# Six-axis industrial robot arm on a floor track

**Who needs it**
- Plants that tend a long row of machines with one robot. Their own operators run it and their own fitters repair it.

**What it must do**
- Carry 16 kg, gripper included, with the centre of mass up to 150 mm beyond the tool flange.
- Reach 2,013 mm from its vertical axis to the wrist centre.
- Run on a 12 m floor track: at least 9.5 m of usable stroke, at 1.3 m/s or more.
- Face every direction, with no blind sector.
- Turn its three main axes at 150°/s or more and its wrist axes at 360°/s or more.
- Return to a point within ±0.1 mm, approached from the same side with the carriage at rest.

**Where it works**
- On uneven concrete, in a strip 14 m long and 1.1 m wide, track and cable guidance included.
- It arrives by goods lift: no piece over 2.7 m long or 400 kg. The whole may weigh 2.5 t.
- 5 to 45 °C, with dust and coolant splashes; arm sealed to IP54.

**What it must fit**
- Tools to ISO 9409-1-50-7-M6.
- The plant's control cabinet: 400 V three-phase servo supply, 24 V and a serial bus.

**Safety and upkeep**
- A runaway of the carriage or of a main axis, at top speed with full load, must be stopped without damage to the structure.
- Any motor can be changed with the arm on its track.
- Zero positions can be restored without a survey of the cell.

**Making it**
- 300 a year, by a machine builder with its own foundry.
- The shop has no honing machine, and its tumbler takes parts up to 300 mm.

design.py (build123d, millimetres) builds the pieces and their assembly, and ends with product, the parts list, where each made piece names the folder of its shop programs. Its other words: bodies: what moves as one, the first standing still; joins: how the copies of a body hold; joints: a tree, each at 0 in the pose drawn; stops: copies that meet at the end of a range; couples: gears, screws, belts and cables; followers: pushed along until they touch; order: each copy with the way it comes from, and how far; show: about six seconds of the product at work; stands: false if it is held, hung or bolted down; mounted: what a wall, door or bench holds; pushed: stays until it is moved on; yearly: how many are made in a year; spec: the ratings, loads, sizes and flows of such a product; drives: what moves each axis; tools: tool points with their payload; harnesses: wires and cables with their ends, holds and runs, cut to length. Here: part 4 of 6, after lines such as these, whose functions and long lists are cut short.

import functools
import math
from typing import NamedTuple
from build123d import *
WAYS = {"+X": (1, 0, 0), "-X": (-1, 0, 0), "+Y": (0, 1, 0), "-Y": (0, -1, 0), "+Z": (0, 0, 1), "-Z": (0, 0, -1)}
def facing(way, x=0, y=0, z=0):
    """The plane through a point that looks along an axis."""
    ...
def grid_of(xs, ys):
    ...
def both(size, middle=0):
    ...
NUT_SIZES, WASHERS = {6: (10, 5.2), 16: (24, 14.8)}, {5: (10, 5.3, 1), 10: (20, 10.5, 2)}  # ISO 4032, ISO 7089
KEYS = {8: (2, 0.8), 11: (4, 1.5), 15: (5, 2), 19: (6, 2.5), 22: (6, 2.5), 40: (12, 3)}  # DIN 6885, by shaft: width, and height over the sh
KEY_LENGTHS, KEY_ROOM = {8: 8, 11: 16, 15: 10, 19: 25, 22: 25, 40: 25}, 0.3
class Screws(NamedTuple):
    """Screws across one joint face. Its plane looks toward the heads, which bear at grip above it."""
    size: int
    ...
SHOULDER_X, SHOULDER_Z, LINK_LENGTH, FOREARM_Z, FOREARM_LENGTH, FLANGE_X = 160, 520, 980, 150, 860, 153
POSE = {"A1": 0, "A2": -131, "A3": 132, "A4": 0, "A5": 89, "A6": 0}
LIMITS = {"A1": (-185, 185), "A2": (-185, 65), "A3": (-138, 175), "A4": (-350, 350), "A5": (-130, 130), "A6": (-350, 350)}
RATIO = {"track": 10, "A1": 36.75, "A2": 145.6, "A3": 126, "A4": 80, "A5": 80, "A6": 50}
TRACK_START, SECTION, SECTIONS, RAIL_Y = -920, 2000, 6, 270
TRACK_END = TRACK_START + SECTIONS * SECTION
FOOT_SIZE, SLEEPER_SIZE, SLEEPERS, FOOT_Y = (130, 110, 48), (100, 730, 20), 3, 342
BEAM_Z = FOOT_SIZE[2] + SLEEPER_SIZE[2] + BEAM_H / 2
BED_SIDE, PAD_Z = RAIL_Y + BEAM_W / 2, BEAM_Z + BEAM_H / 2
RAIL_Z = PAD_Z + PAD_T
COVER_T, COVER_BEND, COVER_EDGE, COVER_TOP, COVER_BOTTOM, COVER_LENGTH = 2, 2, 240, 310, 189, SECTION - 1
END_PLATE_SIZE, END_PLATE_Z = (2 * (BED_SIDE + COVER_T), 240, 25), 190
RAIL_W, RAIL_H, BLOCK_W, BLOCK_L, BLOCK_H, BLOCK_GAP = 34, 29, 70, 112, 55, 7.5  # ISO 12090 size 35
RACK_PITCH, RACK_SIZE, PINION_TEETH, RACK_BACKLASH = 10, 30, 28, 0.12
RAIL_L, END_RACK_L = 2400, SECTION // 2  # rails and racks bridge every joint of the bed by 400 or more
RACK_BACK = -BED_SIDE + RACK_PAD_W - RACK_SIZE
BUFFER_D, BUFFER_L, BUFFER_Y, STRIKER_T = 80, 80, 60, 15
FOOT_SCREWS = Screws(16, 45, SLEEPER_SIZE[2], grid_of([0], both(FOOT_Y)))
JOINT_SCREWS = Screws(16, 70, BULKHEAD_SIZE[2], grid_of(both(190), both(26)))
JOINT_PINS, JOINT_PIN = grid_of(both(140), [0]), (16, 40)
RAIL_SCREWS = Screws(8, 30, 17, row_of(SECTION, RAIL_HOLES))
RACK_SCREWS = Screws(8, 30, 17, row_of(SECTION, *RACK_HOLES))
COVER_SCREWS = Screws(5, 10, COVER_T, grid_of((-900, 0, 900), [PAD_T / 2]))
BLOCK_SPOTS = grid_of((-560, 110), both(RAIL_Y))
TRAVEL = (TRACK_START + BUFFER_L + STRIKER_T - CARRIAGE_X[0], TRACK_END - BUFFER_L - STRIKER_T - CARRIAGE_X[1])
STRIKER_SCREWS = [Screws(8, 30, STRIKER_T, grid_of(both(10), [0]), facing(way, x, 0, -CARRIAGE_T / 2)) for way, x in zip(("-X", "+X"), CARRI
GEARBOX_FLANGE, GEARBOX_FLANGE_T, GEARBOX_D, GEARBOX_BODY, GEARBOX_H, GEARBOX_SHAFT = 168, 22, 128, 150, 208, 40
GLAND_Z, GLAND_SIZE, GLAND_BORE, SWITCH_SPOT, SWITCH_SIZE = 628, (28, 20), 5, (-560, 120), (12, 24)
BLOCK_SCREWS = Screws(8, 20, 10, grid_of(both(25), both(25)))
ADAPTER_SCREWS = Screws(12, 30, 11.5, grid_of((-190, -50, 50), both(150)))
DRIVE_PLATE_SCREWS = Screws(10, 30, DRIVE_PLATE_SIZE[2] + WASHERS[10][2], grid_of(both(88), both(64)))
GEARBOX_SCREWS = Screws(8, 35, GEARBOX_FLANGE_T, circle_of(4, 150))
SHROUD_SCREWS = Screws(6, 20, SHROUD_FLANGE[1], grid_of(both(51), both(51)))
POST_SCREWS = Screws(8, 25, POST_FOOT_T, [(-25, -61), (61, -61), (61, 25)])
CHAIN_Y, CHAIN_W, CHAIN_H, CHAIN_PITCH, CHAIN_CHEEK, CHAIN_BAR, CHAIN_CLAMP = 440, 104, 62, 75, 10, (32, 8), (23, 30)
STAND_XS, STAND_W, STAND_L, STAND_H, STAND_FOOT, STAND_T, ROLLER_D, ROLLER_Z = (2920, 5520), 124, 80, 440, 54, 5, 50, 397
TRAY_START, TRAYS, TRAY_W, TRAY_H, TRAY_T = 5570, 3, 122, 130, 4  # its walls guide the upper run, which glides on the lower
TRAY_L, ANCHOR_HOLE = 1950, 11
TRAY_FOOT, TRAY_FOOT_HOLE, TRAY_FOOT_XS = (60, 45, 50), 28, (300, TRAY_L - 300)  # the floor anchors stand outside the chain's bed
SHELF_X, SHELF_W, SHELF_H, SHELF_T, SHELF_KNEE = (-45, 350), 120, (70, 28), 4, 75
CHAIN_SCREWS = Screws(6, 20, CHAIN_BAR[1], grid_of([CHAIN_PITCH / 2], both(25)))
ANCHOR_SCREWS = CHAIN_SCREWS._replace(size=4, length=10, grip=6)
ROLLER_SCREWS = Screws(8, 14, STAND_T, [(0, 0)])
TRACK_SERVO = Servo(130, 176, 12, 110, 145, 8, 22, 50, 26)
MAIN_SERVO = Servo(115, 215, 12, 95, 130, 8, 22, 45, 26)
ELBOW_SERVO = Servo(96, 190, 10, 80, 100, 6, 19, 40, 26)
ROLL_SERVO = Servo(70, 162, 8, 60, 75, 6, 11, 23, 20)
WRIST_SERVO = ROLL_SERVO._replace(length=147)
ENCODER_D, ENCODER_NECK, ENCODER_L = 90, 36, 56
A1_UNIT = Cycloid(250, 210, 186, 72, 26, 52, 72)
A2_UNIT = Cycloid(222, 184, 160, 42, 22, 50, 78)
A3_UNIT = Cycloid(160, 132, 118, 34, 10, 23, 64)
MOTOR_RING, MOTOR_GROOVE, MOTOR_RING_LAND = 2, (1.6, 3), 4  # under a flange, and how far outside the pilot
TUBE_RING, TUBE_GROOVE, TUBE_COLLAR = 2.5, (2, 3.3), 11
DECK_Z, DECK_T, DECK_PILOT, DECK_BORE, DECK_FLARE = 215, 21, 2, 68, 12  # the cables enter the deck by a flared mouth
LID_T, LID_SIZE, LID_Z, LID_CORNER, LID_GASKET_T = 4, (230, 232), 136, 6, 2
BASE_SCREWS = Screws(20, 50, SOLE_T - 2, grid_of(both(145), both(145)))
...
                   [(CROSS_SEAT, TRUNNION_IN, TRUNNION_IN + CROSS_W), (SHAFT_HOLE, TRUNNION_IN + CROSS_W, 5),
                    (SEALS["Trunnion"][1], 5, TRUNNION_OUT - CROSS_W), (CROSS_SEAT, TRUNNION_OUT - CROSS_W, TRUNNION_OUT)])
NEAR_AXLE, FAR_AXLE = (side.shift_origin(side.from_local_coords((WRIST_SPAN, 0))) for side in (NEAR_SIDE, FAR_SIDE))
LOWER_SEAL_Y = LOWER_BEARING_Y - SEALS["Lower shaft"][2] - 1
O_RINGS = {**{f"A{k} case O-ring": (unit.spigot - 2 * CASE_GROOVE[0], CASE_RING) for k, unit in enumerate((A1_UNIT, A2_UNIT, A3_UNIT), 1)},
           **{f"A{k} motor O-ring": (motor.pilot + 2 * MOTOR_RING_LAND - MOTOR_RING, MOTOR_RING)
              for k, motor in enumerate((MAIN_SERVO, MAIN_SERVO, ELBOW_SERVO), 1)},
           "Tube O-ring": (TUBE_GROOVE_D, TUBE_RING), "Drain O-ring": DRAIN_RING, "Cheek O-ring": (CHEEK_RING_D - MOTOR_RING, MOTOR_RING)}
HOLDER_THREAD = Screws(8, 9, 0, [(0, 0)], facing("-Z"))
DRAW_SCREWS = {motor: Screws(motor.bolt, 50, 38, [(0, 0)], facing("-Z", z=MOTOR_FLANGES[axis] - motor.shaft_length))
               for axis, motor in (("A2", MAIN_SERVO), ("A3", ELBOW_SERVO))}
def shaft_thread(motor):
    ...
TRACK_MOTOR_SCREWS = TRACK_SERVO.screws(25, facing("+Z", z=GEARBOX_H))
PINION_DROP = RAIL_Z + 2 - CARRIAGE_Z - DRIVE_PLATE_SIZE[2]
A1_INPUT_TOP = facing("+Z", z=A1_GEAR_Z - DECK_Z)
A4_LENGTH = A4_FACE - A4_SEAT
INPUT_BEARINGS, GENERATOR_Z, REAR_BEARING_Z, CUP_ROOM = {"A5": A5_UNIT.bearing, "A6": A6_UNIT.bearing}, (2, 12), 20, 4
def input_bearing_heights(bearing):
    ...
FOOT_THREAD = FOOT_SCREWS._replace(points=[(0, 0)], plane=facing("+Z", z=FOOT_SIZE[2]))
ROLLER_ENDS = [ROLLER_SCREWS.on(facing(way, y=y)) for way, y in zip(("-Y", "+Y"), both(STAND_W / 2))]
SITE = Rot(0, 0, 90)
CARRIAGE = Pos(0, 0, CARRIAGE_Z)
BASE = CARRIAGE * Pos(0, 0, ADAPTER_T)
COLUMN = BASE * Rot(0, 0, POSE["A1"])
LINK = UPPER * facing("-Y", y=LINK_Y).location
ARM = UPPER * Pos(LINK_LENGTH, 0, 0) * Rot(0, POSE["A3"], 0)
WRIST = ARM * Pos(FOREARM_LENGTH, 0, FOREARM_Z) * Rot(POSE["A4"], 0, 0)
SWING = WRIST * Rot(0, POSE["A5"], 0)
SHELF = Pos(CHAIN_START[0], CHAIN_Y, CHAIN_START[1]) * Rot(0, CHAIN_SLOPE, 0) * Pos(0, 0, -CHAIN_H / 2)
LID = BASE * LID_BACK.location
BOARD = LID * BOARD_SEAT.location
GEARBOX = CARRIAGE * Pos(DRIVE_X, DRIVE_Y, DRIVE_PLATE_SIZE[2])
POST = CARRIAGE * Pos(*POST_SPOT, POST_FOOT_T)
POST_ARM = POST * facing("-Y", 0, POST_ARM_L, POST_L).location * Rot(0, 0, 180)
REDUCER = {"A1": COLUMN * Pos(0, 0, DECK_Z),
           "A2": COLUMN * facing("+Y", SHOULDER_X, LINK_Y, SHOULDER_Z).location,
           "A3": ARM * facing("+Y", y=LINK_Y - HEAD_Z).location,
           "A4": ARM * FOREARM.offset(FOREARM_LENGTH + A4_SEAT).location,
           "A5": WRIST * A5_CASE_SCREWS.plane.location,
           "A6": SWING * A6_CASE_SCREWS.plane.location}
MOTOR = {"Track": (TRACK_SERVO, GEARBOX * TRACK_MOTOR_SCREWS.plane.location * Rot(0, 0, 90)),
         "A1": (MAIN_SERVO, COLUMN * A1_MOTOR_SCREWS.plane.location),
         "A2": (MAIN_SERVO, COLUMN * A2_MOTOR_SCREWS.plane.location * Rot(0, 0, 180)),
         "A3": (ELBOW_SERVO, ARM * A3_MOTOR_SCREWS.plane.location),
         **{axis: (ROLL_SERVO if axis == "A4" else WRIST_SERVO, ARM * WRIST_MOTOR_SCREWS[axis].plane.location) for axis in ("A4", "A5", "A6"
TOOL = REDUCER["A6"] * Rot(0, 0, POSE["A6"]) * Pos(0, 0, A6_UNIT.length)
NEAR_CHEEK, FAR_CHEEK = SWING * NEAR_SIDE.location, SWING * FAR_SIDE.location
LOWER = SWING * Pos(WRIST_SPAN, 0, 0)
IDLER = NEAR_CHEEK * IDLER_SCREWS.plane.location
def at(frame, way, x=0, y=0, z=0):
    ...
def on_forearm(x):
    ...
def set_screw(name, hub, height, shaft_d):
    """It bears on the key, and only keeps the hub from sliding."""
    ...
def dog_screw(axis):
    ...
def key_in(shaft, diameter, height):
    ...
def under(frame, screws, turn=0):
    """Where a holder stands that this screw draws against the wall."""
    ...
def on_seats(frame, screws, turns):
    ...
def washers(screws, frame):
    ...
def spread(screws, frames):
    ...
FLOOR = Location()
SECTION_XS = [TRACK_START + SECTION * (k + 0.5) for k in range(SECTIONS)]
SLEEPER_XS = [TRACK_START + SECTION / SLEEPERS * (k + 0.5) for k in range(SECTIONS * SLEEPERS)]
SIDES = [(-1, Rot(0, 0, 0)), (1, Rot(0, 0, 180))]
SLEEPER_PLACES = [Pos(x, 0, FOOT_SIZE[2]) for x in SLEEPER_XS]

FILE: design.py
JOINT_XS = range(TRACK_START + SECTION, TRACK_END, SECTION)
RAIL_XS = range(TRACK_START + RAIL_L // 2, TRACK_END, RAIL_L)
PAD_PLACES = [[Pos(x, side * RAIL_Y, PAD_Z) * turn for x in SECTION_XS] for side, turn in SIDES]
END_PLACES = [at(FLOOR, "+X", TRACK_START - END_PLATE_SIZE[2], 0, BEAM_Z), at(Pos(TRACK_END + END_PLATE_SIZE[2], 0, BEAM_Z) * Rot(0, 0, 180), "+X")]
ROLLER_PLACES = [Pos(x, CHAIN_Y, ROLLER_Z) for x in STAND_XS]
TRAY = Pos(TRAY_START, CHAIN_Y, 0)
TRAY_PLACES = [TRAY * Pos((k + (side > 0)) * TRAY_L, 0, 0) * turn for k in range(TRAYS) for side, turn in SIDES]
ROTOR = {axis: frame * Rot(0, 0, -90 * motor.small) for axis, (motor, frame) in MOTOR.items()}
MOTOR_PULLEY = {axis: ROTOR[axis] * Pos(0, 0, MOTOR_X - BELT_X[axis] - PULLEY_W) for axis in BELT_X}
BEVELS = {"A5 drive": at(WRIST, "-X"), "A5": at(WRIST, "+Y"), "A6 drive": at(WRIST, "-X"), "Upper": at(WRIST, "-Y"), "Lower": at(LOWER, "-Y"), "A6": at(LOWER, "+X")}
UPPER_SHAFT, LOWER_SHAFT_PLACE = at(WRIST, "+Y", y=WRIST_PULLEY_Y), at(LOWER, "+Y", y=WRIST_PULLEY_Y)
TRUNNION_PLACE = WRIST * TRUNNION_SCREWS.plane.location
HOLDERS = {"carriage": on_seats(CARRIAGE, CARRIAGE_HOLDER_SCREWS, [0])[0], "base": BASE * Pos(PARTITION_X[0] - ENTRY_SCREWS.grip / 2, 0, ENTRY_Z),
           "well": under(COLUMN, WELL_SCREWS, -90),
           **dict(zip(("side", "back"), on_seats(COLUMN, COLUMN_HOLDER_SCREWS, (0, 195)))),
           "root": under(LINK, ROOT_HOLDER_SCREWS), "head": under(LINK, HEAD_HOLDER_SCREWS),
           **dict(zip(("arm far", "arm near"), on_seats(ARM, ARM_HOLDER_SCREWS, (-90, -90)))), "clip": on_seats(ARM, CLIP_SCREWS, [160])[0]}
# Ball bearings: size, the body of the inner ring, that of the outer ring, places
BEARING_PLACES = {"Pinion bearing": ("6908", "A1 rotor", "column", [COLUMN * Pos(A1_MOTOR_X, 0, PINION_BEARING_Z)]),
                  "Idler bearing": ("6001", "swing", "idler", [IDLER * Pos(0, 0, IDLER_Z)]),
                  "Outer shaft bearing": ("6905", "outer shaft", "arm", [on_forearm(OUTER_BEARING_X)]),
                  "Middle shaft bearing": ("6802", "middle shaft", "outer shaft", [on_forearm(BELT_X["A4"])]),
                  "Neck rear bearing": ("6902", "middle shaft", "wrist", [at(WRIST, "+X", NECK_END.origin.X)]),
                  "Neck front bearing": ("6802", "middle shaft", "wrist", [at(WRIST, "-X", NECK_SHOULDER)]),
                  "Middle steady bearing": ("6702", "middle shaft", "outer shaft", [on_forearm(MIDDLE_STEADY_X)]),
                  "Inner steady bearing": ("MR128", "inner shaft", "middle shaft", [on_forearm(x) for x in STEADY_XS]),
                  "Nose bearing": ("688", "inner shaft", "middle shaft", [on_forearm(SHAFTS["A5"][3])]),
                  **{f"{axis} pulley bearing": ("6001", "arm", f"{axis} rotor", [hub * Pos(0, 0, PULLEY_BEARING_Z[0])]) for axis, hub in MOTOR_PULLEY.items()},
                  "Upper bearing": ("698", "upper shaft", "wrist", [TRUNNION_PLACE * Pos(0, 0, TRUNNION.inside[k][1]) for k in (0, -1)]),
                  "Fork bearing": ("6805", "wrist", "swing", [TRUNNION_PLACE * Pos(0, 0, TRUNNION.outside[-1][1])]),
                  "Lower bearing": ("698", "lower shaft", "swing", [at(LOWER, way, y=y) for way, y in zip(("-Y", "+Y"), both(LOWER_BEARING_Y))]),
                  **{f"{axis} {end} bearing": (INPUT_BEARINGS[axis], f"{axis} input", body, [REDUCER[axis] * Pos(0, 0, z)])
                     for axis, bodies in (("A5", ("wrist", "swing")), ("A6", ("swing", "flange")))
                     for end, body, z in zip(("front", "rear"), bodies, input_bearing_heights(INPUT_BEARINGS[axis]))}}


def bevel(name, gear):
    hub = BEVELS[name]
    return {f"{name} bevel gear": [hub], f"{name} bevel key": key_in(hub, gear.bore, gear.key_at), **set_screw(f"{name} bevel screw", hub, gear.screw_at, gear.bore)}


def wrist_pulley(name, hub):
    return {f"{name} pulley": [hub], f"{name} pulley key": key_in(hub, SMALL_MITRE.bore, WRIST_HUB_SCREW),
            **set_screw(f"{name} pulley screw", hub, WRIST_HUB_SCREW, SMALL_MITRE.bore),
            f"{name} belt flange": [hub * BELT_FLANGE_SCREWS.plane.location], f"{name} flange screw": BELT_FLANGE_SCREWS.places(hub)}


def side_pulley(name, axis):
    return {name: [MOTOR_PULLEY[axis]], **set_screw(f"{name} screw", ROTOR[axis], MOTOR_X - SHANK_X - SHANK_SCREW, ROLL_SERVO.shaft)}


def clamped_pulley(name, axis):
    return {name: [on_forearm(BELT_X[axis])], f"{name} screw": CLAMP_SCREWS.places(on_forearm(BELT_X[axis]))}


def earth_point(name, frame, lugs=1):
    """A serrated nut clamps the ring lugs onto the stud's collar."""
    return {f"{name} earth stud": [frame], f"{name} earth nut": [frame * Pos(0, 0, EARTH_COLLAR + lugs * LUG_T)]}


def stop_buffers(axis, lug):
    seats = [LINK * screws.plane.location for screws in lug.screws]
    return {f"{axis} stop buffer": seats, f"{axis} buffer screw": spread(lug.screw, seats)}

def cartridge(axis, frame):
    return {f"{axis} gauge cartridge": [frame * GAUGES[axis].seat.location]}


def stator(*axes):
    return {f"{axis} motor": [MOTOR[axis][1]] for axis in axes}


def rotor(axis):
    return {f"{axis} rotor": [ROTOR[axis]]}


def oil_rings(axis, unit):
    return {f"{axis} case O-ring": [REDUCER[axis] * Pos(0, 0, unit.seat + 6)],
            f"{axis} motor O-ring": [MOTOR[axis][1] * Pos(0, 0, -MOTOR_GROOVE[0] / 2)]}


# Every copy, by the body that it moves with
PLACES = {
    "bed": {
        "Foot": [Pos(x, side * FOOT_Y, 0) * turn for x in SLEEPER_XS for side, turn in SIDES],
        "Sleeper": SLEEPER_PLACES,
        "Reference target": [Pos(*SWITCH_SPOT, TARGET_Z)],
        **earth_point("Bed", SLEEPER_PLACES[EARTHED_SLEEPER] * BED_EARTH.plane.location),
        "Foot screw": spread(FOOT_SCREWS, SLEEPER_PLACES),
        "Beam": [Pos(x, y, BEAM_Z) for x, y in grid_of(SECTION_XS, both(RAIL_Y))],
        "Bulkhead": [at(Pos(x, 0, BEAM_Z) * turn, "+X", -SECTION / 2) for x in SECTION_XS for _, turn in SIDES],
        "Rack pad": PAD_PLACES[0],
        "Rail pad": PAD_PLACES[1],
        "Joint dowel": [at(FLOOR, "+X", x - JOINT_PIN[1] / 2, y, BEAM_Z + z) for x in JOINT_XS for y, z in JOINT_PINS],
        "Joint screw": spread(JOINT_SCREWS, [at(FLOOR, "-X", x, 0, BEAM_Z) for x in JOINT_XS]),
        "Joint nut": spread(JOINT_SCREWS, [at(FLOOR, "+X", x, 0, BEAM_Z) for x in JOINT_XS]),
        "Rail": [Pos(x, y, RAIL_Z) for x, y in grid_of(RAIL_XS, both(RAIL_Y))],
        "Rail screw": spread(RAIL_SCREWS, [Pos(x, y, RAIL_Z) for x, y in grid_of(SECTION_XS, both(RAIL_Y))]),
        "Rack": [Pos(x, RACK_BACK, RAIL_Z) for x in JOINT_XS],
        "End rack": [Pos(x, RACK_BACK, RAIL_Z) for x in (TRACK_START + END_RACK_L / 2, TRACK_END - END_RACK_L / 2)],
        "Rack screw": spread(RACK_SCREWS, [Pos(x, RACK_BACK, RAIL_Z) for x in SECTION_XS]),
        "End plate": END_PLACES,
        "End plate screw": spread(END_PLATE_SCREWS.on(facing("-Z", z=END_PLATE_SIZE[2])), END_PLACES),
        "End plate nut": spread(JOINT_SCREWS.on(facing("+Z", z=END_PLATE_SIZE[2])), END_PLACES),
        "Track buffer": spread(BUFFER_STUDS, END_PLACES),
        "Track cover": [Pos(x, side * (BED_SIDE + COVER_T), COVER_TOP) * turn for side, turn in SIDES for x in SECTION_XS],
        "Track cover screw": spread(COVER_SCREWS.on(PAD_EDGE), PAD_PLACES[0] + PAD_PLACES[1]),
        "Stand leg": [Pos(x, CHAIN_Y - side * STAND_W / 2, 0) * turn for side, turn in SIDES for x in STAND_XS],
        "Chain roller": ROLLER_PLACES,
        "Roller screw": [place for end in ROLLER_ENDS for place in spread(end, ROLLER_PLACES)],
        "Chain tray": TRAY_PLACES,
        "Tray foot": [tray * Pos(x, -TRAY_W / 2, 0) * Rot(0, 0, 180) for tray in TRAY_PLACES for x in TRAY_FOOT_XS],
        "Anchor link": [Pos(0, CHAIN_Y, 0)],
        "Chain anchor screw": ANCHOR_SCREWS.on(tray_anchor()).places(TRAY)},
    "carriage": {
        "Guide block": [Pos(x, y, RAIL_Z) for x, y in BLOCK_SPOTS],
        "Carriage plate": [CARRIAGE],
        "Striker plate": [CARRIAGE * screws.plane.location for screws in STRIKER_SCREWS],
        "Striker screw": [place for screws in STRIKER_SCREWS for place in screws.places(CARRIAGE)],
        "Pinion guard": [CARRIAGE * SHROUD_SEAT.location],
        "Pinion guard screw": SHROUD_SCREWS.on(SHROUD_SEAT).places(CARRIAGE),
        "Block screw": spread(BLOCK_SCREWS, [Pos(x, y, RAIL_Z + BLOCK_H) for x, y in BLOCK_SPOTS]),
        "Adapter plate": [CARRIAGE],
        "Adapter screw": ADAPTER_SCREWS.places(CARRIAGE),
        "Drive plate": [CARRIAGE * DRIVE_SPOT.location],
        "Drive plate washer": washers(DRIVE_PLATE_SCREWS.on(DRIVE_SPOT), CARRIAGE),
        "Drive plate screw": DRIVE_PLATE_SCREWS.on(DRIVE_SPOT).places(CARRIAGE),
        "Gearbox flange": [GEARBOX],
        "Gearbox case": [GEARBOX * Pos(0, 0, GEARBOX_FLANGE_T)],
        "Gearbox adapter": [GEARBOX],
        "Gearbox screw": GEARBOX_SCREWS.places(GEARBOX),
        **stator("Track"),
        "Track encoder": [MOTOR["Track"][1] * Pos(0, 0, TRACK_SERVO.length + ENCODER_NECK)],
        "Track motor screw": TRACK_MOTOR_SCREWS.places(GEARBOX),
        "Post foot": [CARRIAGE * POST_FOOT.location],
        "Post": [POST],
        "Post arm": [POST_ARM],
        "Chain shelf": [SHELF],
        "Post screw": POST_SCREWS.on(POST_FOOT).places(CARRIAGE),
        "Post gland": GLAND_THREAD.places(POST) + INLET_THREAD.places(POST_ARM),
        "Energy chain": [Pos(0, CHAIN_Y, 0)],  # only its end goes with the carriage, and the rest unrolls
        "Chain nut": [at(SHELF, "-Z", x, y, -SHELF_T) for x, y in CHAIN_SCREWS.points],
        "Chain screw": CHAIN_SCREWS.places(SHELF),
        "Reference switch": SWITCH_THREAD.places(CARRIAGE),
        **earth_point("Carriage", CARRIAGE * Pos(*CARRIAGE_EARTH), lugs=2),
        "Carriage holder screw": CARRIAGE_HOLDER_SCREWS.places(CARRIAGE),
        "Carriage holder": [HOLDERS["carriage"]],
        "Base": [BASE],
        **{name: [BASE * Pos(*spot)] for name, spot in zip(("Round locating pin", "Diamond locating pin"), BASE_PINS)},
        "A1 stop pad": [BASE * Pos(0, 0, z) * Rot(flip, 0, DRAG_END) for z, flip in ((DRAG_Z[0], 0), (DRAG_Z[0] + DRAG_PAD_H, 180))],
        "A1 pad screw": DRAG_SCREWS.places(BASE),
        "A1 drain plug": DRAIN_PLUG.places(BASE),
        "Drain O-ring": [BASE * DRAIN.offset(-DRAIN_SEAT[1] / 2).location],
        **cartridge("A1", BASE),
        "Box screw": BOX_SCREWS.places(BASE),
        "Base screw": BASE_SCREWS.places(BASE),
        "Cable tube": [BASE * Pos(0, 0, DECK_Z)],
        "Tube O-ring": [BASE * Pos(0, 0, DECK_Z + TUBE_COLLAR / 2)],
        "A1 reducer output": [BASE * Pos(0, 0, DECK_Z)],
        "A1 output screw": A1_OUT_SCREWS.places(BASE),
        "Lid gasket": [BASE * LID_SCREWS.plane.location],
        "Connector lid": [LID],
        "Lid screw": LID_SCREWS.places(BASE),
        "Motor socket": [LID * Pos(*POWER_SPOT, LID_T)],
        "Motor socket screw": POWER_SCREWS.on(LID_FACE).places(LID),
        "Motor plug": [LID * Pos(*POWER_SPOT, LID_T + HOOD_Z)],
        "Data socket": [LID * Pos(*DATA_SPOT, LID_T)],
        **earth_point("Lid", LID * Pos(*EARTH_SPOT, LID_T)),
        "Earth nut": [at(LID, "-Z", *EARTH_SPOT)],
        "Inner earth nut": [at(LID, "-Z", *EARTH_SPOT, -NUT_SIZES[EARTH_SCREWS.size][1] - LUG_T)],
        "Standoff": [at(LID, "-Z", x, y, LID_T) for x, y in STANDOFF_SPOTS],
        "Resolver board": [BOARD],
        "Board screw": BOARD_SCREWS.places(BOARD),
        "Base gland": [BASE * ENTRY_SCREWS.plane.location],
        "Base gland screw": ENTRY_SCREWS.places(BASE)},
    "stop dog": {"Stop dog": [BASE * Pos(0, 0, DRAG_Z[0])]},
    "pinion": {"Gearbox output": [GEARBOX], "Track pinion": [GEARBOX * Pos(0, 0, PINION_DROP)]},
    "track rotor": {**rotor("Track"), "Gearbox input": [GEARBOX * Rot(0, 0, 90)]},
    "column": {
        "Column": [COLUMN],
        "A1 reducer case": [REDUCER["A1"]],
        "A1 case screw": A1_CASE_SCREWS.places(COLUMN),
        "A1 lip seal": [COLUMN * Pos(0, 0, CHAMBER_TOP + 1)],
        "A2 reducer case": [REDUCER["A2"]],
        "A2 case screw": A2_CASE_SCREWS.places(COLUMN),
        **oil_rings("A1", A1_UNIT), **oil_rings("A2", A2_UNIT), **stator("A1", "A2"),
        "A1 motor screw": A1_MOTOR_SCREWS.places(COLUMN),
        "A2 motor screw": A2_MOTOR_SCREWS.places(COLUMN),
        "A1 oil plug": [plug.places(COLUMN)[0] for plug in A1_PLUGS],
        "A2 oil plug": A2_PLUGS.places(COLUMN),
        "A1 stop pin": [COLUMN * DRAG_PIN_SEAT.offset(-DRAG_PIN_DEPTH).location],
        **cartridge("A2", COLUMN),
        **earth_point("Column", COLUMN * COLUMN_EARTH.plane.location),
        "Cable guard": [COLUMN],
        "Guard screw": GUARD_SCREWS.places(COLUMN),
        "Well holder": [HOLDERS["well"]],
        "Well holder screw": WELL_SCREWS.places(COLUMN),
        "Column holder screw": COLUMN_HOLDER_SCREWS.places(COLUMN),
        "Column holder": [HOLDERS["side"], HOLDERS["back"]]},
    "A1 gear": {"A1 reducer input": [REDUCER["A1"]], "A1 gear": [COLUMN * A1_GEAR_SCREWS.plane.location], "A1 gear screw": A1_GEAR_SCREWS.places(COLUMN)},
    "A1 rotor": {**rotor("A1"), "A1 pinion": [COLUMN * Pos(A1_MOTOR_X, 0, A1_GEAR_Z)],
                 "A1 pinion screw": PINION_SCREWS.places(COLUMN * Pos(A1_MOTOR_X, 0, A1_GEAR_Z))},
    "A2 rotor": {**rotor("A2"), "A2 input gear": [REDUCER["A2"] * Rot(0, 0, 180)], "A2 draw screw": DRAW_SCREWS[MAIN_SERVO].places(REDUCER["A2"])},
    "link": {
        "Link arm": [LINK],
        "A2 reducer output": [at(LINK, "-Z")],
        "A2 output screw": A2_OUT_SCREWS.places(LINK),
        "A3 reducer output": [at(LINK, "-Z", LINK_LENGTH, 0, HEAD_Z)],
        "A3 output screw": A3_OUT_SCREWS.places(LINK),
        "Elbow cap": [LINK * CAP_SCREWS.plane.location],
        "Elbow cap screw": CAP_SCREWS.places(LINK),
        **earth_point("Link", LINK * LINK_EARTH.plane.location),
        **{f"{axis} clamp ring": [LINK * screws.plane.offset(screws.grip - CLAMP_RING[1]).location] for axis, (screws, *_) in zip(("A2", "A3"), OUT_CIRCLES)},
        **stop_buffers("A2", A2_LUG), **stop_buffers("A3", A3_LUG),
        "Link holder": [HOLDERS["root"], HOLDERS["head"]],
        "Root holder screw": ROOT_HOLDER_SCREWS.places(LINK),
        "Head holder screw": HEAD_HOLDER_SCREWS.places(LINK)},
    "arm": {
        "Arm housing": [ARM],
        "A3 reducer case": [REDUCER["A3"]],
        "A3 case screw": A3_CASE_SCREWS.places(ARM),
        **oil_rings("A3", A3_UNIT), **stator("A3", "A4", "A5", "A6"),
        "A3 motor screw": A3_MOTOR_SCREWS.places(ARM),
        "A3 oil plug": A3_PLUGS.places(ARM),
        **cartridge("A3", ARM), **cartridge("A4", on_forearm(WRIST_TUBE_X)),
        "Service plug": KEY_PLUGS.places(ARM),
        "Hub plug": [place for plugs in HUB_PLUGS for place in plugs.places(ARM)],
        **earth_point("Arm", ARM * ARM_EARTH.plane.location),
        **{f"{axis} pulley post": [ARM * screws.plane.location] for axis, screws in PULLEY_POST_SCREWS.items()},
        **{f"{axis} post screw": screws.places(ARM) for axis, screws in PULLEY_POST_SCREWS.items()},
        "Motor plate dowel": [ARM * PLATE_SCREWS.plane.location * Pos(x, y, -PLATE_PIN[1] / 2) for x, y in PLATE_PINS],
        "Motor plate": [ARM],
        "Motor plate screw": PLATE_SCREWS.places(ARM),
        "Wrist motor washer": [place for screws in WRIST_MOTOR_SCREWS.values() for place in washers(screws, ARM)],
        "Wrist motor screw": [place for screws in WRIST_MOTOR_SCREWS.values() for place in screws.places(ARM)],
        "A4 belt": [on_forearm(BELT_X["A4"] + 1) * Rot(0, 0, 180 + MOTOR_DROP)],
        "A5 belt": [on_forearm(BELT_X["A5"] + 1) * Rot(0, 0, -MOTOR_DROP)],
        "Arm extension": [on_forearm(ARM_FRONT)],
        "Extension screw": EXTENSION_SCREWS.places(on_forearm(ARM_FRONT)),
        "Wrist tube": [on_forearm(WRIST_TUBE_X)],
        "Wrist tube screw": WRIST_TUBE_SCREWS.places(on_forearm(WRIST_TUBE_X)),
        "A4 circular spline": [REDUCER["A4"]],
        "A4 case screw": A4_CASE_SCREWS.places(REDUCER["A4"]),
        "A4 lip seal": [on_forearm(WRIST_TUBE_X + WRIST_TUBE_SEATS[-1][1])],
        "Arm holder screw": ARM_HOLDER_SCREWS.places(ARM) + CLIP_SCREWS.places(ARM),
        "Arm holder": [HOLDERS["arm far"], HOLDERS["arm near"]],
        "Cable clip": [HOLDERS["clip"]]},
    "A3 rotor": {**rotor("A3"), "A3 input gear": [REDUCER["A3"]], "A3 draw screw": DRAW_SCREWS[ELBOW_SERVO].places(REDUCER["A3"])},
    "outer shaft": {
        "Outer shaft": [on_forearm(SHAFTS["A4"][2])],
        **clamped_pulley("Outer pulley", "A4"),
        "A4 wave generator": [REDUCER["A4"]],
        "Outer shaft screw": dog_screw("A4")},
    "A4 rotor": {**rotor("A4"), **side_pulley("Long pulley", "A4")},
    "wrist": {
        "Wrist body": [WRIST],
        "A4 flexspline": [at(WRIST, "+X", A4_SEAT)],
        "A4 output screw": A4_OUT_SCREWS.places(WRIST),
        "A5 circular spline": [REDUCER["A5"]],
        "A5 case screw": A5_CASE_SCREWS.places(WRIST),
        "Bearing retainer": [WRIST * NECK_END.location],
        "Retainer screw": RETAINER_SCREWS.places(WRIST),
        "Neck lip seal": [at(WRIST, "-X", NECK_SEAL_X)],
        "Wrist oil plug": KNUCKLE_PLUG.places(WRIST),
        "A5 stop pad": [WRIST * seat.shift_origin((NECK_PAD_X, 0, seat.origin.Z)).location for seat in NECK_SEATS],
        "Trunnion": [TRUNNION_PLACE],
        "Trunnion lip seal": [TRUNNION_PLACE * Pos(0, 0, TRUNNION.inside[2][1])],
        "Trunnion screw": TRUNNION_SCREWS.places(WRIST)},
    "middle shaft": {
        "Middle shaft": [on_forearm(SHAFTS["A5"][2])],
        "Inner shaft lip seal": [at(ARM, "-X", SHAFTS["A5"][2] + SEALS["Inner shaft"][2], 0, FOREARM_Z)],
        "Circlip": [on_forearm(x) for x in CIRCLIP_XS],
        **clamped_pulley("Middle pulley", "A5"),
        "A5 drive bevel gear": [BEVELS["A5 drive"]],
        "A5 drive bevel screw": dog_screw("A5")},
    "A5 rotor": {**rotor("A5"), **side_pulley("Short pulley", "A5")},
    "A5 input": {"A5 wave generator": [REDUCER["A5"]], **bevel("A5", BIG_MITRE)},
    "inner shaft": {
        **rotor("A6"),
        "Coupling": [on_forearm(SHANK_X)],
        "Coupling screw": COUPLING_SCREWS.places(on_forearm(SHANK_X)),
        "Inner shaft": [on_forearm(SHAFTS["A6"][2])],
        "Shaft collar": [on_forearm(SHAFTS["A5"][3] - COLLAR_SIZE[1])],
        **bevel("A6 drive", SMALL_MITRE)},
    "upper shaft": {"Upper cross shaft": [UPPER_SHAFT], **bevel("Upper", SMALL_MITRE), **wrist_pulley("Upper", UPPER_SHAFT)},

    "swing": {
        "Swing housing": [SWING],
        "Near cheek": [NEAR_CHEEK],
        "Near cheek screw": CHEEK_SCREWS.places(NEAR_CHEEK),
        "Far cheek": [FAR_CHEEK],
        "Far cheek screw": FAR_CHEEK_SCREWS.places(FAR_CHEEK),
        "Cheek dowel": [cheek * Pos(x, y, -CHEEK_PIN[1] / 2) for cheek in (NEAR_CHEEK, FAR_CHEEK) for x, y in CHEEK_PINS],
        "Cover dowel": [NEAR_CHEEK * Pos(x, y, NEAR_CHEEK_T - CHEEK_PIN[1] / 2) for x, y in COVER_PINS],
        **cartridge("A5", FAR_CHEEK),
        "Swing grease plug": SWING_PLUG.places(SWING),
        "A5 flexspline": [SWING * A5_CASE_SCREWS.plane.location],
        "A5 output screw": A5_OUT_SCREWS.places(SWING),
        "A6 belt": [at(SWING, "-Y", y=WRIST_PULLEY_Y + 1 + BELT_W)],
        "Idler post": [IDLER],
        "Idler screw": IDLER_SCREWS.places(NEAR_CHEEK),
        "Cover gasket": [NEAR_CHEEK * Pos(0, 0, NEAR_CHEEK_T)],
        "Belt cover": [NEAR_CHEEK * Pos(0, 0, NEAR_CHEEK_T + GASKET_T)],
        "Belt cover screw": BELT_COVER_SCREWS.places(NEAR_CHEEK * Pos(0, 0, NEAR_CHEEK_T)),
        "A6 circular spline": [REDUCER["A6"]],
        "A6 case screw": A6_CASE_SCREWS.places(SWING),
        "Lower shaft lip seal": [at(LOWER, "-Y", y=-LOWER_SEAL_Y)],
        "Cheek O-ring": [SWING * FAR_AXLE.offset(-MOTOR_GROOVE[0] / 2).location]},
    "lower shaft": {"Lower cross shaft": [LOWER_SHAFT_PLACE], **bevel("Lower", SMALL_MITRE), **wrist_pulley("Lower", LOWER_SHAFT_PLACE),
                    "Shaft spacer": [at(LOWER, "-Y", y=-y) for y in (SMALL_MITRE.nose[1], LOWER_BEARING_Y + CROSS_W)]},
    "idler": {},
    "A6 input": {"A6 wave generator": [REDUCER["A6"]], **bevel("A6", SMALL_MITRE)},
    "flange": {"A6 flexspline": [TOOL * Pos(0, 0, -A6_UNIT.length)], "Tool flange": [TOOL], "A6 output screw": A6_OUT_SCREWS.places(TOOL)},
}
for bearing, (_, inner_body, outer_body, seats) in BEARING_PLACES.items():
    PLACES[inner_body][f"{bearing} inner ring"] = PLACES[outer_body][f"{bearing} outer ring"] = seats
WHERE = {name: places for body in PLACES.values() for name, places in body.items()}


def placed(name, piece):
    return [SITE * place * piece for place in WHERE[name]]


def point(frame, x=0, y=0, z=0):
    return [round(v, 3) for v in (SITE * frame * Pos(x, y, z)).position]


def toward(frame, way):
    return (SITE * frame * Pos(WAYS[way] if isinstance(way, str) else way)).position - (SITE * frame).position


# ---- What each piece is
ORANGE, WHITE, YELLOW, BLACK, BARE = "#ff7a12 paint", "#e6e4df paint", "#f5b800 paint", "black paint", "steel"
STEEL, SHEET, SHAFT_STEEL, GROUND_STEEL = "mild steel S235", "steel DC01", "steel C45", "hardened shaft steel"
IRON, CAST_ALLOY, ALLOY, TEMPERED_STEEL = "ductile iron", "aluminium A356", "aluminium 6061-T6", "alloy steel 42CrMo4"
MADE = {
    "Beam": (STEEL, WHITE), "Rail pad": (STEEL, "dark grey paint"), "Rack pad": (STEEL, "dark grey paint"),
    "Sleeper": (STEEL, WHITE), "Bulkhead": (STEEL, WHITE), "End plate": (STEEL, WHITE), "Track cover": (SHEET, WHITE),
    "Stand leg": (STEEL, WHITE), "Chain tray": (SHEET, WHITE), "Carriage plate": (STEEL, YELLOW),
    "Adapter plate": (STEEL, YELLOW), "Drive plate": (STEEL, BLACK), "Pinion guard": (ALLOY, "aluminium"),
    "Post foot": (STEEL, WHITE), "Post": (STEEL, WHITE), "Post arm": (STEEL, WHITE), "Chain shelf": (STEEL, WHITE),
    "Base": (IRON, BLACK), "Cable tube": (SHAFT_STEEL, BARE), "Connector lid": (STEEL, BLACK),
    "Resolver board": ("FR4", "green plastic"), "Column": (IRON, ORANGE),
    "Cable guard": (SHEET, BLACK), "A1 gear": (TEMPERED_STEEL, BARE), "A1 pinion": (TEMPERED_STEEL, BARE),
    "Link arm": (CAST_ALLOY, ORANGE), "Elbow cap": ("aluminium 5052-H32", ORANGE), "Arm housing": (CAST_ALLOY, ORANGE),
    "Motor plate": (ALLOY, ORANGE), "Arm extension": (CAST_ALLOY, ORANGE), "Wrist tube": (CAST_ALLOY, ORANGE),
    "Outer shaft": (GROUND_STEEL, BARE), "Inner shaft": (GROUND_STEEL, BARE), "Upper cross shaft": (GROUND_STEEL, BARE),
    "Shaft collar": (SHAFT_STEEL, BARE), "Shaft spacer": (SHAFT_STEEL, BARE), "A4 pulley post": (SHAFT_STEEL, BARE), "A5 pulley post": (SHAFT_STEEL, BARE),
    "Striker plate": (STEEL, YELLOW), "Stop dog": (SHAFT_STEEL, BARE), "A2 clamp ring": (SHAFT_STEEL, ORANGE), "A3 clamp ring": (SHAFT_STEEL, "blackened steel"),
    **dict.fromkeys(("A5 stop pad", "Lid gasket"), ("rubber NBR", "black rubber")),
    **dict.fromkeys(("A1 stop pad", "A2 stop buffer", "A3 stop buffer"), ("HDPE", "black plastic")),
    "Middle shaft": (SHAFT_STEEL, BARE), "Lower cross shaft": (SHAFT_STEEL, BARE),
    "Outer pulley": (SHAFT_STEEL, BARE), "Middle pulley": (SHAFT_STEEL, BARE), "Long pulley": (SHAFT_STEEL, BARE),
    "Short pulley": (SHAFT_STEEL, BARE), "Upper pulley": (SHAFT_STEEL, BARE), "Lower pulley": (SHAFT_STEEL, BARE),
    "Trunnion": (SHAFT_STEEL, BARE), "Wrist body": (CAST_ALLOY, ORANGE), "Swing housing": (ALLOY, ORANGE),
    "Near cheek": (ALLOY, ORANGE), "Far cheek": (ALLOY, ORANGE), "Belt cover": (ALLOY, ORANGE),
    "Cover gasket": ("card", "#9fd8c0 paper"), "Tool flange": (TEMPERED_STEEL, BARE), "Idler post": (SHAFT_STEEL, BARE),
    "Upper belt flange": (SHEET, "zinc steel"), "Lower belt flange": (SHEET, "zinc steel"),
    "Bearing retainer": (SHEET, "zinc steel"), "Reference target": (STEEL, WHITE), "Tray foot": (SHEET, WHITE)}
SOCKET_SCREWS = {
    "Foot screw": FOOT_SCREWS, "Joint screw": JOINT_SCREWS, "Rail screw": RAIL_SCREWS, "Rack screw": RACK_SCREWS,
    "Block screw": BLOCK_SCREWS, "Adapter screw": ADAPTER_SCREWS, "Drive plate screw": DRIVE_PLATE_SCREWS,
    "Gearbox screw": GEARBOX_SCREWS, "Track motor screw": TRACK_MOTOR_SCREWS, "Post screw": POST_SCREWS,
    "Base screw": BASE_SCREWS, "Motor socket screw": POWER_SCREWS, "Board screw": BOARD_SCREWS, "Well holder screw": WELL_SCREWS,
    "A1 gear screw": A1_GEAR_SCREWS, "A1 pinion screw": PINION_SCREWS, "A1 case screw": A1_CASE_SCREWS,
    "A2 case screw": A2_CASE_SCREWS, "A3 case screw": A3_CASE_SCREWS, "A4 case screw": A4_CASE_SCREWS,
    "A5 case screw": A5_CASE_SCREWS, "A6 case screw": A6_CASE_SCREWS, "A1 output screw": A1_OUT_SCREWS,
    "A2 output screw": A2_OUT_SCREWS, "A3 output screw": A3_OUT_SCREWS, "A4 output screw": A4_OUT_SCREWS,
    "A5 output screw": A5_OUT_SCREWS, "A6 output screw": A6_OUT_SCREWS, "A1 motor screw": A1_MOTOR_SCREWS,
    "A2 motor screw": A2_MOTOR_SCREWS, "A3 motor screw": A3_MOTOR_SCREWS, "Wrist motor screw": WRIST_MOTOR_SCREWS["A6"],
    "Motor plate screw": PLATE_SCREWS, "Extension screw": EXTENSION_SCREWS, "Wrist tube screw": WRIST_TUBE_SCREWS,
    "Trunnion screw": TRUNNION_SCREWS, "Near cheek screw": CHEEK_SCREWS, "Far cheek screw": FAR_CHEEK_SCREWS,
    "End plate screw": END_PLATE_SCREWS, "Striker screw": STRIKER_SCREWS[0], "A2 draw screw": DRAW_SCREWS[MAIN_SERVO],
    "A3 draw screw": DRAW_SCREWS[ELBOW_SERVO], "A4 post screw": PULLEY_POST_SCREWS["A4"], "A5 post screw": PULLEY_POST_SCREWS["A5"],
    "Outer pulley screw": CLAMP_SCREWS, "Middle pulley screw": CLAMP_SCREWS, "Coupling screw": COUPLING_SCREWS, "Base gland screw": ENTRY_SCREWS,
    "Belt cover screw": BELT_COVER_SCREWS, "Upper flange screw": BELT_FLANGE_SCREWS, "Lower flange screw": BELT_FLANGE_SCREWS}
BUTTON_SCREWS = {
    "Carriage holder screw": CARRIAGE_HOLDER_SCREWS, "Column holder screw": COLUMN_HOLDER_SCREWS,
    "Arm holder screw": ARM_HOLDER_SCREWS, "Track cover screw": COVER_SCREWS, "Roller screw": ROLLER_SCREWS,
    "Chain anchor screw": ANCHOR_SCREWS, "Chain screw": CHAIN_SCREWS, "Lid screw": LID_SCREWS, "A1 pad screw": DRAG_SCREWS,
    "Guard screw": GUARD_SCREWS, "Elbow cap screw": CAP_SCREWS, "Root holder screw": ROOT_HOLDER_SCREWS,
    "Head holder screw": HEAD_HOLDER_SCREWS, "Retainer screw": RETAINER_SCREWS, "Idler screw": IDLER_SCREWS,
    "A2 buffer screw": A2_LUG.screw, "A3 buffer screw": A3_LUG.screw, "Pinion guard screw": SHROUD_SCREWS, "Box screw": BOX_SCREWS}
PAINTED_SCREWS = {"Track cover screw": WHITE, "Base screw": BLACK, **dict.fromkeys(
    ("A2 case screw", "A2 output screw", "A3 case screw", "Elbow cap screw", "Extension screw", "A4 output screw",
     "A5 output screw", "Far cheek screw", "Belt cover screw"), ORANGE)}
# Rated power, lasting torque at stall, top speed, current at stall; grams
SERVO_NAMES = {TRACK_SERVO: ("2 kW 9.5 N m 3300 rpm 4.8 A", 10500), MAIN_SERVO: ("3 kW 11 N m 4500 rpm 7 A", 11500),
               ELBOW_SERVO: ("1.6 kW 4.8 N m 4500 rpm 3.8 A", 7000), ROLL_SERVO: ("0.75 kW 1.6 N m 6000 rpm 2 A", 2700),
               WRIST_SERVO: ("0.6 kW 1.2 N m 6000 rpm 1.6 A", 2300)}


def bought(name, finish, grams, material="steel", **more):
    return {"bought": name, "finish": finish, "grams": grams, "material": material, **more}


def stud(screws):
    return [{"male": True, "d": screws.size, "pitch": screws.pitch, "from": [0, 0, 0], "to": [0, 0, -screws.length]}]


def servo(axis):
    motor = MOTOR[axis][0]
    rating, grams = SERVO_NAMES[motor]
    name = f"AC servo motor 400 V {rating}, with resolver and 24 V holding brake ({axis})"
    shaft_end = {"threads": shaft_thread(motor).threads()} if motor in DRAW_SCREWS else {}
    return {f"{axis} motor": bought(name, "#202226 paint", round(grams * 0.75)), f"{axis} rotor": bought(name, BARE, round(grams * 0.25), **shaft_end)}


def cycloid(axis, unit, screws, name, entry, grams):
    return {f"{axis} reducer case": bought(name, ORANGE, grams[0]),
            f"{axis} reducer output": bought(name, BARE, grams[1], threads=screws.on(facing("-Z")).threads()),
            entry: bought(name, BARE, grams[2], threads=A1_GEAR_SCREWS.on(A1_INPUT_TOP).threads() if unit is A1_UNIT else [])}


def input_rings(axis):
    return [f"{axis} {end} bearing {part} ring" for end in ("front", "rear") for part in ("inner", "outer") if axis in INPUT_BEARINGS]


def strain_wave(axis, kind, screws, length, grams):
    name = f"strain wave reducer {kind}, {RATIO[axis]}:1, with sealed crossed roller bearing"
    return {f"{axis} circular spline": bought(name, ORANGE if axis == "A6" else BARE, grams[0]),
            f"{axis} flexspline": bought(name, BARE, grams[1], threads=screws.on(facing("+Z", z=length)).threads()),
            f"{axis} wave generator": bought(name, BARE, grams[2], threads=radial_thread(4, GENERATOR_SCREW, 19, 12) if axis == "A4" else []),
            **dict.fromkeys(input_rings(axis), bought(name, BARE, 3 if axis == "A5" else 2))}


def radial_thread(size, height, outside, inside):
    return Screws(size, 0, 0, [(0, height)], facing("+X", outside)).threads(outside - inside)


def mitre(gear, grams):
    teeth = f"{'right' if gear.spiral > 0 else 'left'}-hand spiral teeth" if gear.spiral else "teeth"
    return bought(f"mitre gear module {gear.module}, {gear.teeth} {teeth}, case-hardened and ground, bored to order", BARE, grams,
                  threads=radial_thread(gear.screw, gear.screw_at, gear.hub / 2, gear.bore / 2))


def ball_bearing(size):
    if size not in FLOATING:
        return {"bought": f"BEARING {size}"}
    closure, grams = FLOATING[size]
    return bought("ball bearing {}-{}, {} x {} x {}".format(size, closure, *BEARINGS[size]), BARE, grams)


def earth_stud(screws):
    post = {**stud(screws)[0], "from": [0, 0, EARTH_COLLAR], "to": [0, 0, EARTH_POST]}
    return bought(f"earth stud M6 x {screws.length}", "brass", 10, "brass", threads=[*stud(screws), post])


GUIDE = "ball rail guide size 35, hardened and ground"
RACK_SET = "rack and pinion set, 10 mm pitch, hardened and ground"
CHAIN = "energy chain 46 x 84, pitch 75, filled with its cables"
PLANETARY = "planetary gearbox size 140, 10:1, 250 N m"
BOUGHT = {
    **{name: part for axis in MOTOR for name, part in servo(axis).items()},
    "Track encoder": {**servo("Track")["Track motor"], "finish": "#9aa0a8 paint", "grams": 500},  # the case of its resolver
    **cycloid("A1", A1_UNIT, A1_OUT_SCREWS, "hollow cycloidal reducer size 120C, 36.75:1, 1176 N m, 3920 N m of tilt", "A1 reducer input", (7500, 10500, 1500)),
    **cycloid("A2", A2_UNIT, A2_OUT_SCREWS, "cycloidal reducer size 125N, 145.6:1, 1225 N m", "A2 input gear", (5400, 8500, 800)),
    **cycloid("A3", A3_UNIT, A3_OUT_SCREWS, "cycloidal reducer size 42N, 126:1, 412 N m", "A3 input gear", (2200, 4100, 450)),
    **strain_wave("A4", "size 25, hollow input on two ball bearings", A4_OUT_SCREWS, A4_LENGTH, (500, 650, 250)),
    **strain_wave("A5", "size 25, standard cup, 63 N m, input shaft on two ball bearings", A5_OUT_SCREWS, A5_UNIT.length, (1000, 480, 220)),
    **strain_wave("A6", "size 25, flat, 27 N m, input shaft on two ball bearings", A6_OUT_SCREWS, A6_UNIT.length, (690, 440, 190)),
    **{f"{name} bevel gear": mitre(SMALL_MITRE, 16) for name in BEVELS if "A5" not in name},
    "A5 drive bevel gear": mitre(DRIVE_MITRE, 75),
    "A5 bevel gear": mitre(BIG_MITRE, 75),
    **{name: bought("parallel key DIN 6885 A {0} x {0} x {1}".format(KEYS[gear.bore][0], KEY_LENGTHS[gear.bore]), BARE, grams)
       for gear, grams in ((BIG_MITRE, 1.8), (SMALL_MITRE, 0.24)) for name in WHERE if name.endswith(" key") and ("A5" in name) == (gear is BIG_MITRE)},
    "Coupling": bought("metal bellows coupling 2 N m, clamp hubs 11 and 8", "aluminium", 25, "aluminium", threads=COUPLING_SCREWS.threads(COUPLING_D / 2)),
    **{f"{axis} belt": bought(f"toothed belt HTD {length}-5M-{BELT_W}", "#b9b59c rubber", 10, "rubber")
       for axis, length in (("A4", REAR_BELT), ("A5", REAR_BELT), ("A6", WRIST_BELT))},
    # Ball bearings are sealed and greased for life. The knuckle is an oil bath for its four bevel gears, shut by three shaft seals,
    # the A5 reducer's own seal and flange sealant; the last pair runs in fluid grease, shut in likewise, and the rack is greased.
    **{f"{name} {part} ring": ball_bearing(size) for name, (size, *_) in BEARING_PLACES.items() for part in ("inner", "outer")
       if f"{name} {part} ring" not in input_rings("A5") + input_rings("A6")},
    **{name: {"bought": "ORING {:g}x{:g}".format(*size), "material": "rubber FKM"} for name, size in O_RINGS.items()},
    **dict.fromkeys(("A1 oil plug", "A1 drain plug", "A2 oil plug", "A3 oil plug", "Wrist oil plug", "Swing grease plug", "Service plug"),
                    bought("taper plug DIN 906 M10 x 1", "zinc steel", 4, threads=stud(A2_PLUGS))),
    **dict.fromkeys(("A5 drive bevel screw", "Outer shaft screw"),
                    bought("dog-point set screw ISO 4028 M4 x 6", "blackened steel", 0.4, threads=stud(DOG_THREAD))),
    "Circlip": bought("circlip DIN 471, 15 x 1", "blackened steel", 0.7, "spring steel", flexible=True),
    "Drive plate washer": {"bought": f"ISO7089 M{DRIVE_PLATE_SCREWS.size}"},
    "Wrist motor washer": {"bought": "ISO7089 M5"},
    # The slim seal of A4 is made to the robot maker's order.
    **{f"{axis} lip seal": bought("shaft seal {} x {} x {}".format(*size), "black rubber", grams, "rubber FKM")
       for (axis, size), grams in zip(SEALS.items(), (15, 15, 1, 2, 1.2, 0.3))},
    **{f"{axis} gauge cartridge": bought(f"mastering gauge cartridge M8 x 1, reach {gauge.reach:g}", "zinc steel", 15, threads=stud(gauge.thread))
       for axis, gauge in GAUGES.items()},
    **{f"{name} holder": bought(f"hinged hose holder {size} mm, M8 insert", "black plastic", 25, "PA6", threads=HOLDER_THREAD.threads(HOLDER_THREAD.length))
       for name, size in (("Well", TRUNK_D), ("Link", HOSE_D))},
    **{f"{name} holder": bought(f"hinged hose holder {size} mm", "black plastic", 25, "PA6") for name, size in (("Carriage", SUPPLY_D), ("Column", HOSE_D), ("Arm", HOSE_D))},
    "Base gland": bought(f"split cable gland {TRUNK_D} mm, IP65, with flange and gasket", "black plastic", 70, "PA6"),
    "Cable clip": bought(f"hinged hose holder {CLIP_D} mm", "black plastic", 20, "PA6"),
    "Gearbox flange": bought(PLANETARY, "aluminium", 2500),
    "Gearbox case": bought(PLANETARY, BLACK, 4500),
    "Gearbox adapter": bought(PLANETARY, "aluminium", 1900, threads=TRACK_MOTOR_SCREWS.threads()),
    "Gearbox output": bought(PLANETARY, BARE, 5000),
    "Gearbox input": bought(PLANETARY, BARE, 800),
    "Rail": bought(GUIDE, BARE, 15100),
    "Guide block": bought(GUIDE, BARE, 1450, threads=BLOCK_SCREWS.on(facing("+Z", z=BLOCK_H)).threads()),
    "Rack": bought(RACK_SET, "blackened steel", 12300),
    "End rack": bought(RACK_SET, "blackened steel", 6150),
    "Track pinion": bought(RACK_SET, "blackened steel", 1450),
    "Foot": bought("levelling wedge foot M16, anchored to the floor", BLACK, 3000, "cast iron", threads=FOOT_THREAD.threads()),
    "Track buffer": bought(f"polyurethane buffer {BUFFER_D} x {BUFFER_L}, 450 J, with M12 stud", "black rubber", 370, "TPU", threads=stud(BUFFER_STUDS)),
    "Energy chain": bought(CHAIN, "black plastic", 24000, "PA6"),
    "Anchor link": bought(CHAIN, "black plastic", 250, "PA6"),
    "Chain roller": bought("conveyor roller 50 x 120, tapped axle", "light grey plastic", 400, threads=[t for end in ROLLER_ENDS for t in end.threads()]),
    "Motor socket": bought("heavy-duty bulkhead socket 16 B, 40 pins, 500 V 16 A", "aluminium", 260, "aluminium"),
    "Motor plug": bought("heavy-duty hood plug 16 B, 40 pins, 500 V 16 A, with locking levers", "#4a4f57 paint", 380, "aluminium"),
    "Data socket": bought("M23 panel socket, 9 pins, M20 thread", "nickel", 60, "brass", threads=stud(DATA_THREAD)),
    "Post gland": bought("conduit gland M16", "black plastic", 15, "PA6", threads=stud(GLAND_THREAD)),
    "Reference switch": bought("inductive proximity sensor M12, 24 V", "nickel", 40, "brass", threads=stud(SWITCH_THREAD)),
    **{name: earth_stud(LID_STUD if "Lid" in name else EARTH_SCREWS) for name in WHERE if name.endswith(" earth stud")},
    **{name: bought("serrated flange nut DIN 6923 M6", "zinc steel", 3, threads=EARTH_SCREWS.on(facing("-Z")).threads(FLANGE_NUT[2]))
       for name in WHERE if name.endswith(" earth nut")},
    **{f"{name} nut": {"bought": f"ISO4032 M{screws.size}"}
       for name, screws in (("Joint", JOINT_SCREWS), ("End plate", END_PLATE_SCREWS), ("Chain", CHAIN_SCREWS), ("Earth", EARTH_SCREWS))},
    **{f"{kind} locating pin": bought(f"{kind.lower()} locating pin {BASE_PIN[0]}, shank {PIN_SHANK} p6, hardened, with taper nose", BARE, 22) for kind in ("Round", "Diamond")},
    "A1 stop pin": bought("hardened dowel pin ISO 8734, {} x {}".format(*DRAG_PIN), BARE, 86),
    **{f"{name} dowel": {"bought": "ISO2338 {}x{}".format(*size)}
       for name, size in (("Joint", JOINT_PIN), ("Motor plate", PLATE_PIN), ("Cheek", CHEEK_PIN), ("Cover", CHEEK_PIN))},
    "Standoff": {"bought": f"STANDOFF M3x{STANDOFF_L}"},
    **{name: {"bought": f"{standard} M{screws.size}x{screws.length}", "finish": PAINTED_SCREWS.get(name, "zinc steel")}
       for standard, table in (("ISO4762", SOCKET_SCREWS), ("ISO7380", BUTTON_SCREWS)) for name, screws in table.items()},
    **{name: {"bought": f"ISO4026 M{size}x{length}"} for name, (size, length) in SET_SCREWS.items()},
}


def folder(name):
    shared = {f"{side} {kind}": both_sides for side in ("Upper", "Lower") for kind, both_sides in (("pulley", "wrist pulley"), ("belt flange", "belt flange"))}
    return shared.get(name, name).lower().replace(" ", "_")


def copies(*names):
    """All copies of the pieces named; a single copy or a group stands for itself."""
    return [copy for name in names for copy in ([f"{name}-{k + 1}" for k in range(len(WHERE[name]))] if name in WHERE else [name])]


def share(name, k, parts):
    every = copies(name)
    return every[k * len(every) // parts:(k + 1) * len(every) // parts]


# ---- Joins
def section_welds(k):
    """MAG fillet welds, stress-relieved at 600 C; pads and bulkheads are milled, drilled and reamed afterwards, from one datum."""
    beams = share("Beam", k, SECTIONS)
    return [[piece, beam, "weld"] for beam in beams for piece in share("Sleeper", k, SECTIONS) + share("Bulkhead", k, SECTIONS)] + [
        [f"{pad}-{k + 1}", beam, "weld"] for pad, beam in zip(("Rack pad", "Rail pad"), beams)]


BEARING_SEATS = {"Outer shaft bearing": ("Outer shaft",), "Middle shaft bearing": ("Middle shaft", "Outer pulley"),
                 "Neck rear bearing": ("Middle shaft", "Wrist body"), "Neck front bearing": ("Middle shaft", "Wrist body"),
                 "Upper bearing": ("Upper cross shaft", "Trunnion"), "Fork bearing": ("Trunnion", "Near cheek"),
                 "Lower bearing": ("Lower cross shaft", "Swing housing"), "Nose bearing": ("Inner shaft", "A5 drive bevel gear"),
                 "A4 pulley bearing": ("A4 pulley post", "Long pulley"), "A5 pulley bearing": ("A5 pulley post", "Short pulley"),
                 "Pinion bearing": ("A1 pinion",), "Idler bearing": ("Idler post",)}
# Inner rings, small dowels, seals and standoffs grip by their own tolerances, and are drawn at the size of their seats
PRESSED = {**{f"{name} {part} ring": seat for name, seats in BEARING_SEATS.items() for part, seat in zip(("inner", "outer"), seats)},
           "A1 lip seal": "Column", "A4 lip seal": "Wrist tube", "Lower shaft lip seal": "Swing housing",
           "Neck lip seal": "Wrist body", "Trunnion lip seal": "Trunnion", "Inner shaft lip seal": "Middle shaft",
           "Round locating pin": "Adapter plate", "Diamond locating pin": "Adapter plate", "A1 stop pin": "Column",
           "Motor plate dowel": "Arm housing", "Cheek dowel": "Swing housing", "Cover dowel": "Near cheek",
           "Standoff": "Connector lid", "Track pinion": "Gearbox output"}
# Retaining compound on the shafts, rubber adhesive under the pads.
GLUED = {"A4 wave generator": "Outer shaft", "A5 drive bevel gear": "Middle shaft", "Middle steady bearing inner ring": "Middle shaft",
         "Inner steady bearing inner ring": "Inner shaft", "Shaft collar": "Inner shaft", "Shaft spacer-1": "Lower cross shaft", "A5 stop pad": "Wrist body"}
CLAMPED = [("Outer pulley", "Outer shaft"), ("Middle pulley", "Middle shaft"), ("Coupling", "A6 rotor"), ("Coupling", "Inner shaft")]
JOINS = [*[weld for k in range(SECTIONS) for weld in section_welds(k)],
         ["Post-1", "Post foot-1", "weld"], ["Post arm-1", "Post-1", "weld"], ["Chain shelf-1", "Post arm-1", "weld"],
         *[[copy, f"{seat}-1", how] for how, seats in (("press", PRESSED), ("glue", GLUED)) for name, seat in seats.items() for copy in copies(name)],
         *[[dowel, f"Bulkhead-{2 * k + 2}", "press"] for k in range(len(JOINT_XS)) for dowel in share("Joint dowel", k, len(JOINT_XS))],
         ["Reference target-1", "Sleeper-1", "weld"],
         *[[foot, tray, "weld"] for k, tray in enumerate(copies("Chain tray")) for foot in share("Tray foot", k, len(TRAY_PLACES))],
         *[[f"{hub}-1", f"{shaft}-1", "clamp"] for hub, shaft in CLAMPED],
         ["Motor plug-1", "Motor socket-1", "snap"]]  # two levers lock it over pins


# ---- Joints and gearing
def hinge(name, on, moves, frame):
    joint = {"name": name, "type": "hinge", "on": on, "moves": moves, "at": point(frame), "axis": toward(frame, "+Z")}
    return {**joint, "range": [limit - POSE[name] for limit in LIMITS[name]]} if name in LIMITS else joint


def spinner(name, on, frame):
    return hinge(name, on, name, frame)


def couple(follows, drive, follower, driver, **more):
    return {"follows": follows, "drive": drive, "between": [f"{follower}-1", f"{driver}-1"], **more}

# The ranges are the controller's. Past them A1 meets its drag stop, A2 and A3 their buffers, and A5 its pads.
# Within these ranges the arm can reach the track, the floor and itself: the controller's work space keeps it off them.
JOINTS = [
    {"name": "track", "type": "slide", "on": "bed", "moves": "carriage", "at": point(FLOOR, 0, -RAIL_Y, RAIL_Z + RAIL_H), "axis": toward(FLOOR, "+X"), "range": TRAVEL},
    hinge("A1", "carriage", "column", REDUCER["A1"]), hinge("A2", "column", "link", REDUCER["A2"]), hinge("A3", "link", "arm", REDUCER["A3"]),
    hinge("A4", "arm", "wrist", REDUCER["A4"]), hinge("A5", "wrist", "swing", REDUCER["A5"]), hinge("A6", "swing", "flange", REDUCER["A6"]),
    spinner("pinion", "carriage", GEARBOX), spinner("track rotor", "carriage", MOTOR["Track"][1]),
    spinner("A1 gear", "column", REDUCER["A1"]), spinner("A1 rotor", "column", MOTOR["A1"][1]),
    spinner("A2 rotor", "column", MOTOR["A2"][1]), spinner("A3 rotor", "arm", MOTOR["A3"][1]),
    spinner("outer shaft", "arm", on_forearm(OUTER_BEARING_X)), spinner("A4 rotor", "arm", MOTOR["A4"][1]),
    spinner("A5 input", "wrist", REDUCER["A5"]), spinner("middle shaft", "wrist", BEVELS["A5 drive"]), spinner("A5 rotor", "arm", MOTOR["A5"][1]),
    spinner("A6 input", "swing", REDUCER["A6"]), spinner("lower shaft", "swing", BEVELS["Lower"]),
    spinner("upper shaft", "wrist", BEVELS["Upper"]), spinner("inner shaft", "wrist", BEVELS["A6 drive"]),
    spinner("idler", "swing", IDLER * Pos(0, 0, IDLER_Z)),
    {**spinner("stop dog", "carriage", WHERE["Stop dog"][0]), "range": both(DRAG_TURN)}]
STOPS = [*[{"joint": "track", "at": end, "between": [f"Striker plate-{k}", f"Track buffer-{2 * k}"]} for k, end in enumerate(TRAVEL, 1)],
         *[{"joint": "stop dog", "at": end, "between": ["Stop dog-1", f"A1 stop pad-{k}"]} for k, end in enumerate(both(-DRAG_TURN), 1)]]
# A4 also carries the A5 and A6 trains round, and A5 the A6 train; the controller adds those turns
COUPLES = [
    couple("pinion", "track", "Track pinion", "End rack", ratio=-360 / (PINION_TEETH * RACK_PITCH), unit=True),
    couple("track rotor", "pinion", "Gearbox input", "Gearbox output", ratio=RATIO["track"], unit=True),
    couple("A1 gear", "A1", "A1 reducer input", "A1 reducer output", ratio=-RATIO["A1"], unit=True),
    couple("A1 rotor", "A1 gear", "A1 pinion", "A1 gear", ratio=-A1_TEETH[1] / A1_TEETH[0]),
    couple("A2 rotor", "A2", "A2 input gear", "A2 reducer output", ratio=RATIO["A2"], unit=True),
    couple("A3 rotor", "A3", "A3 input gear", "A3 reducer output", ratio=-RATIO["A3"], unit=True),
    couple("outer shaft", "A4", "A4 wave generator", "A4 flexspline", ratio=-RATIO["A4"], unit=True),
    couple("A4 rotor", "outer shaft", "Long pulley", "Outer pulley", belt="A4 belt-1"),
    couple("A5 input", "A5", "A5 wave generator", "A5 flexspline", ratio=-RATIO["A5"], unit=True),
    couple("middle shaft", "A5 input", "A5 drive bevel gear", "A5 bevel gear", ratio=-1),
    couple("A5 rotor", "middle shaft", "Short pulley", "Middle pulley", belt="A5 belt-1"),
    couple("A6 input", "A6", "A6 wave generator", "A6 flexspline", ratio=-RATIO["A6"], unit=True),
    couple("lower shaft", "A6 input", "Lower bevel gear", "A6 bevel gear", ratio=-1),
    couple("upper shaft", "lower shaft", "Upper pulley", "Lower pulley", belt="A6 belt-1"),
    couple("idler", "lower shaft", "Idler bearing outer ring", "Lower pulley", belt="A6 belt-1", crossed=True),  # on the belt's back
    couple("inner shaft", "upper shaft", "A6 drive bevel gear", "Upper bevel gear", ratio=-1)]
# Rated and peak output, within what the reducers bear, and top speed. Stretched out with the payload 150 beyond the flange,
# weight asks 1040 N m of A2, 310 of A3 and 51 of A5. At A2's peak, A1's bearing is tilted with 3430 N m.
RATINGS = {"Track": (1900, 5000, 1500), "A1": (980, 2450, 200), "A2": (1225, 3060, 175), "A3": (412, 1030, 190),
           "A4": (63, 137, 430), "A5": (63, 137, 430), "A6": (25, 56, 630)}
DRIVES = [{"joint": axis.replace("Track", "track"), "by": [f"{axis} motor-1", f"{axis} rotor-1"], "rated": rated, "peak": peak, "speed": speed,
           "brake": True, **({"with": "A4"} if axis in ("A5", "A6") else {})} for axis, (rated, peak, speed) in RATINGS.items()]


# ---- Order of assembly
def put(names, way=None, travel=60, frame=FLOOR):
    step = {"put": copies(*([names] if isinstance(names, str) else names))}
    return {**step, "from": toward(frame, way), "travel": travel} if way else step


def put_by(name, frame, *moves):
    return {"put": copies(name), "path": [toward(frame, way) * travel for way, travel in moves]}


def rings(name, k=1):
    return [f"{name} inner ring-{k}", f"{name} outer ring-{k}"]


def group(name, *steps):
    return {"group": name, "steps": list(steps)}


def motor_unit(axis):
    return [f"{axis} motor", f"{axis} rotor"]


def wave_unit(axis):
    return [f"{axis} circular spline", f"{axis} flexspline", f"{axis} wave generator", *input_rings(axis)]


def cycloid_group(axis, *entry):
    return group(f"{axis} reducer", put([f"{axis} reducer case", f"{axis} reducer output", *entry]), put(f"{axis} case O-ring", "+Z", 60, REDUCER[axis]))
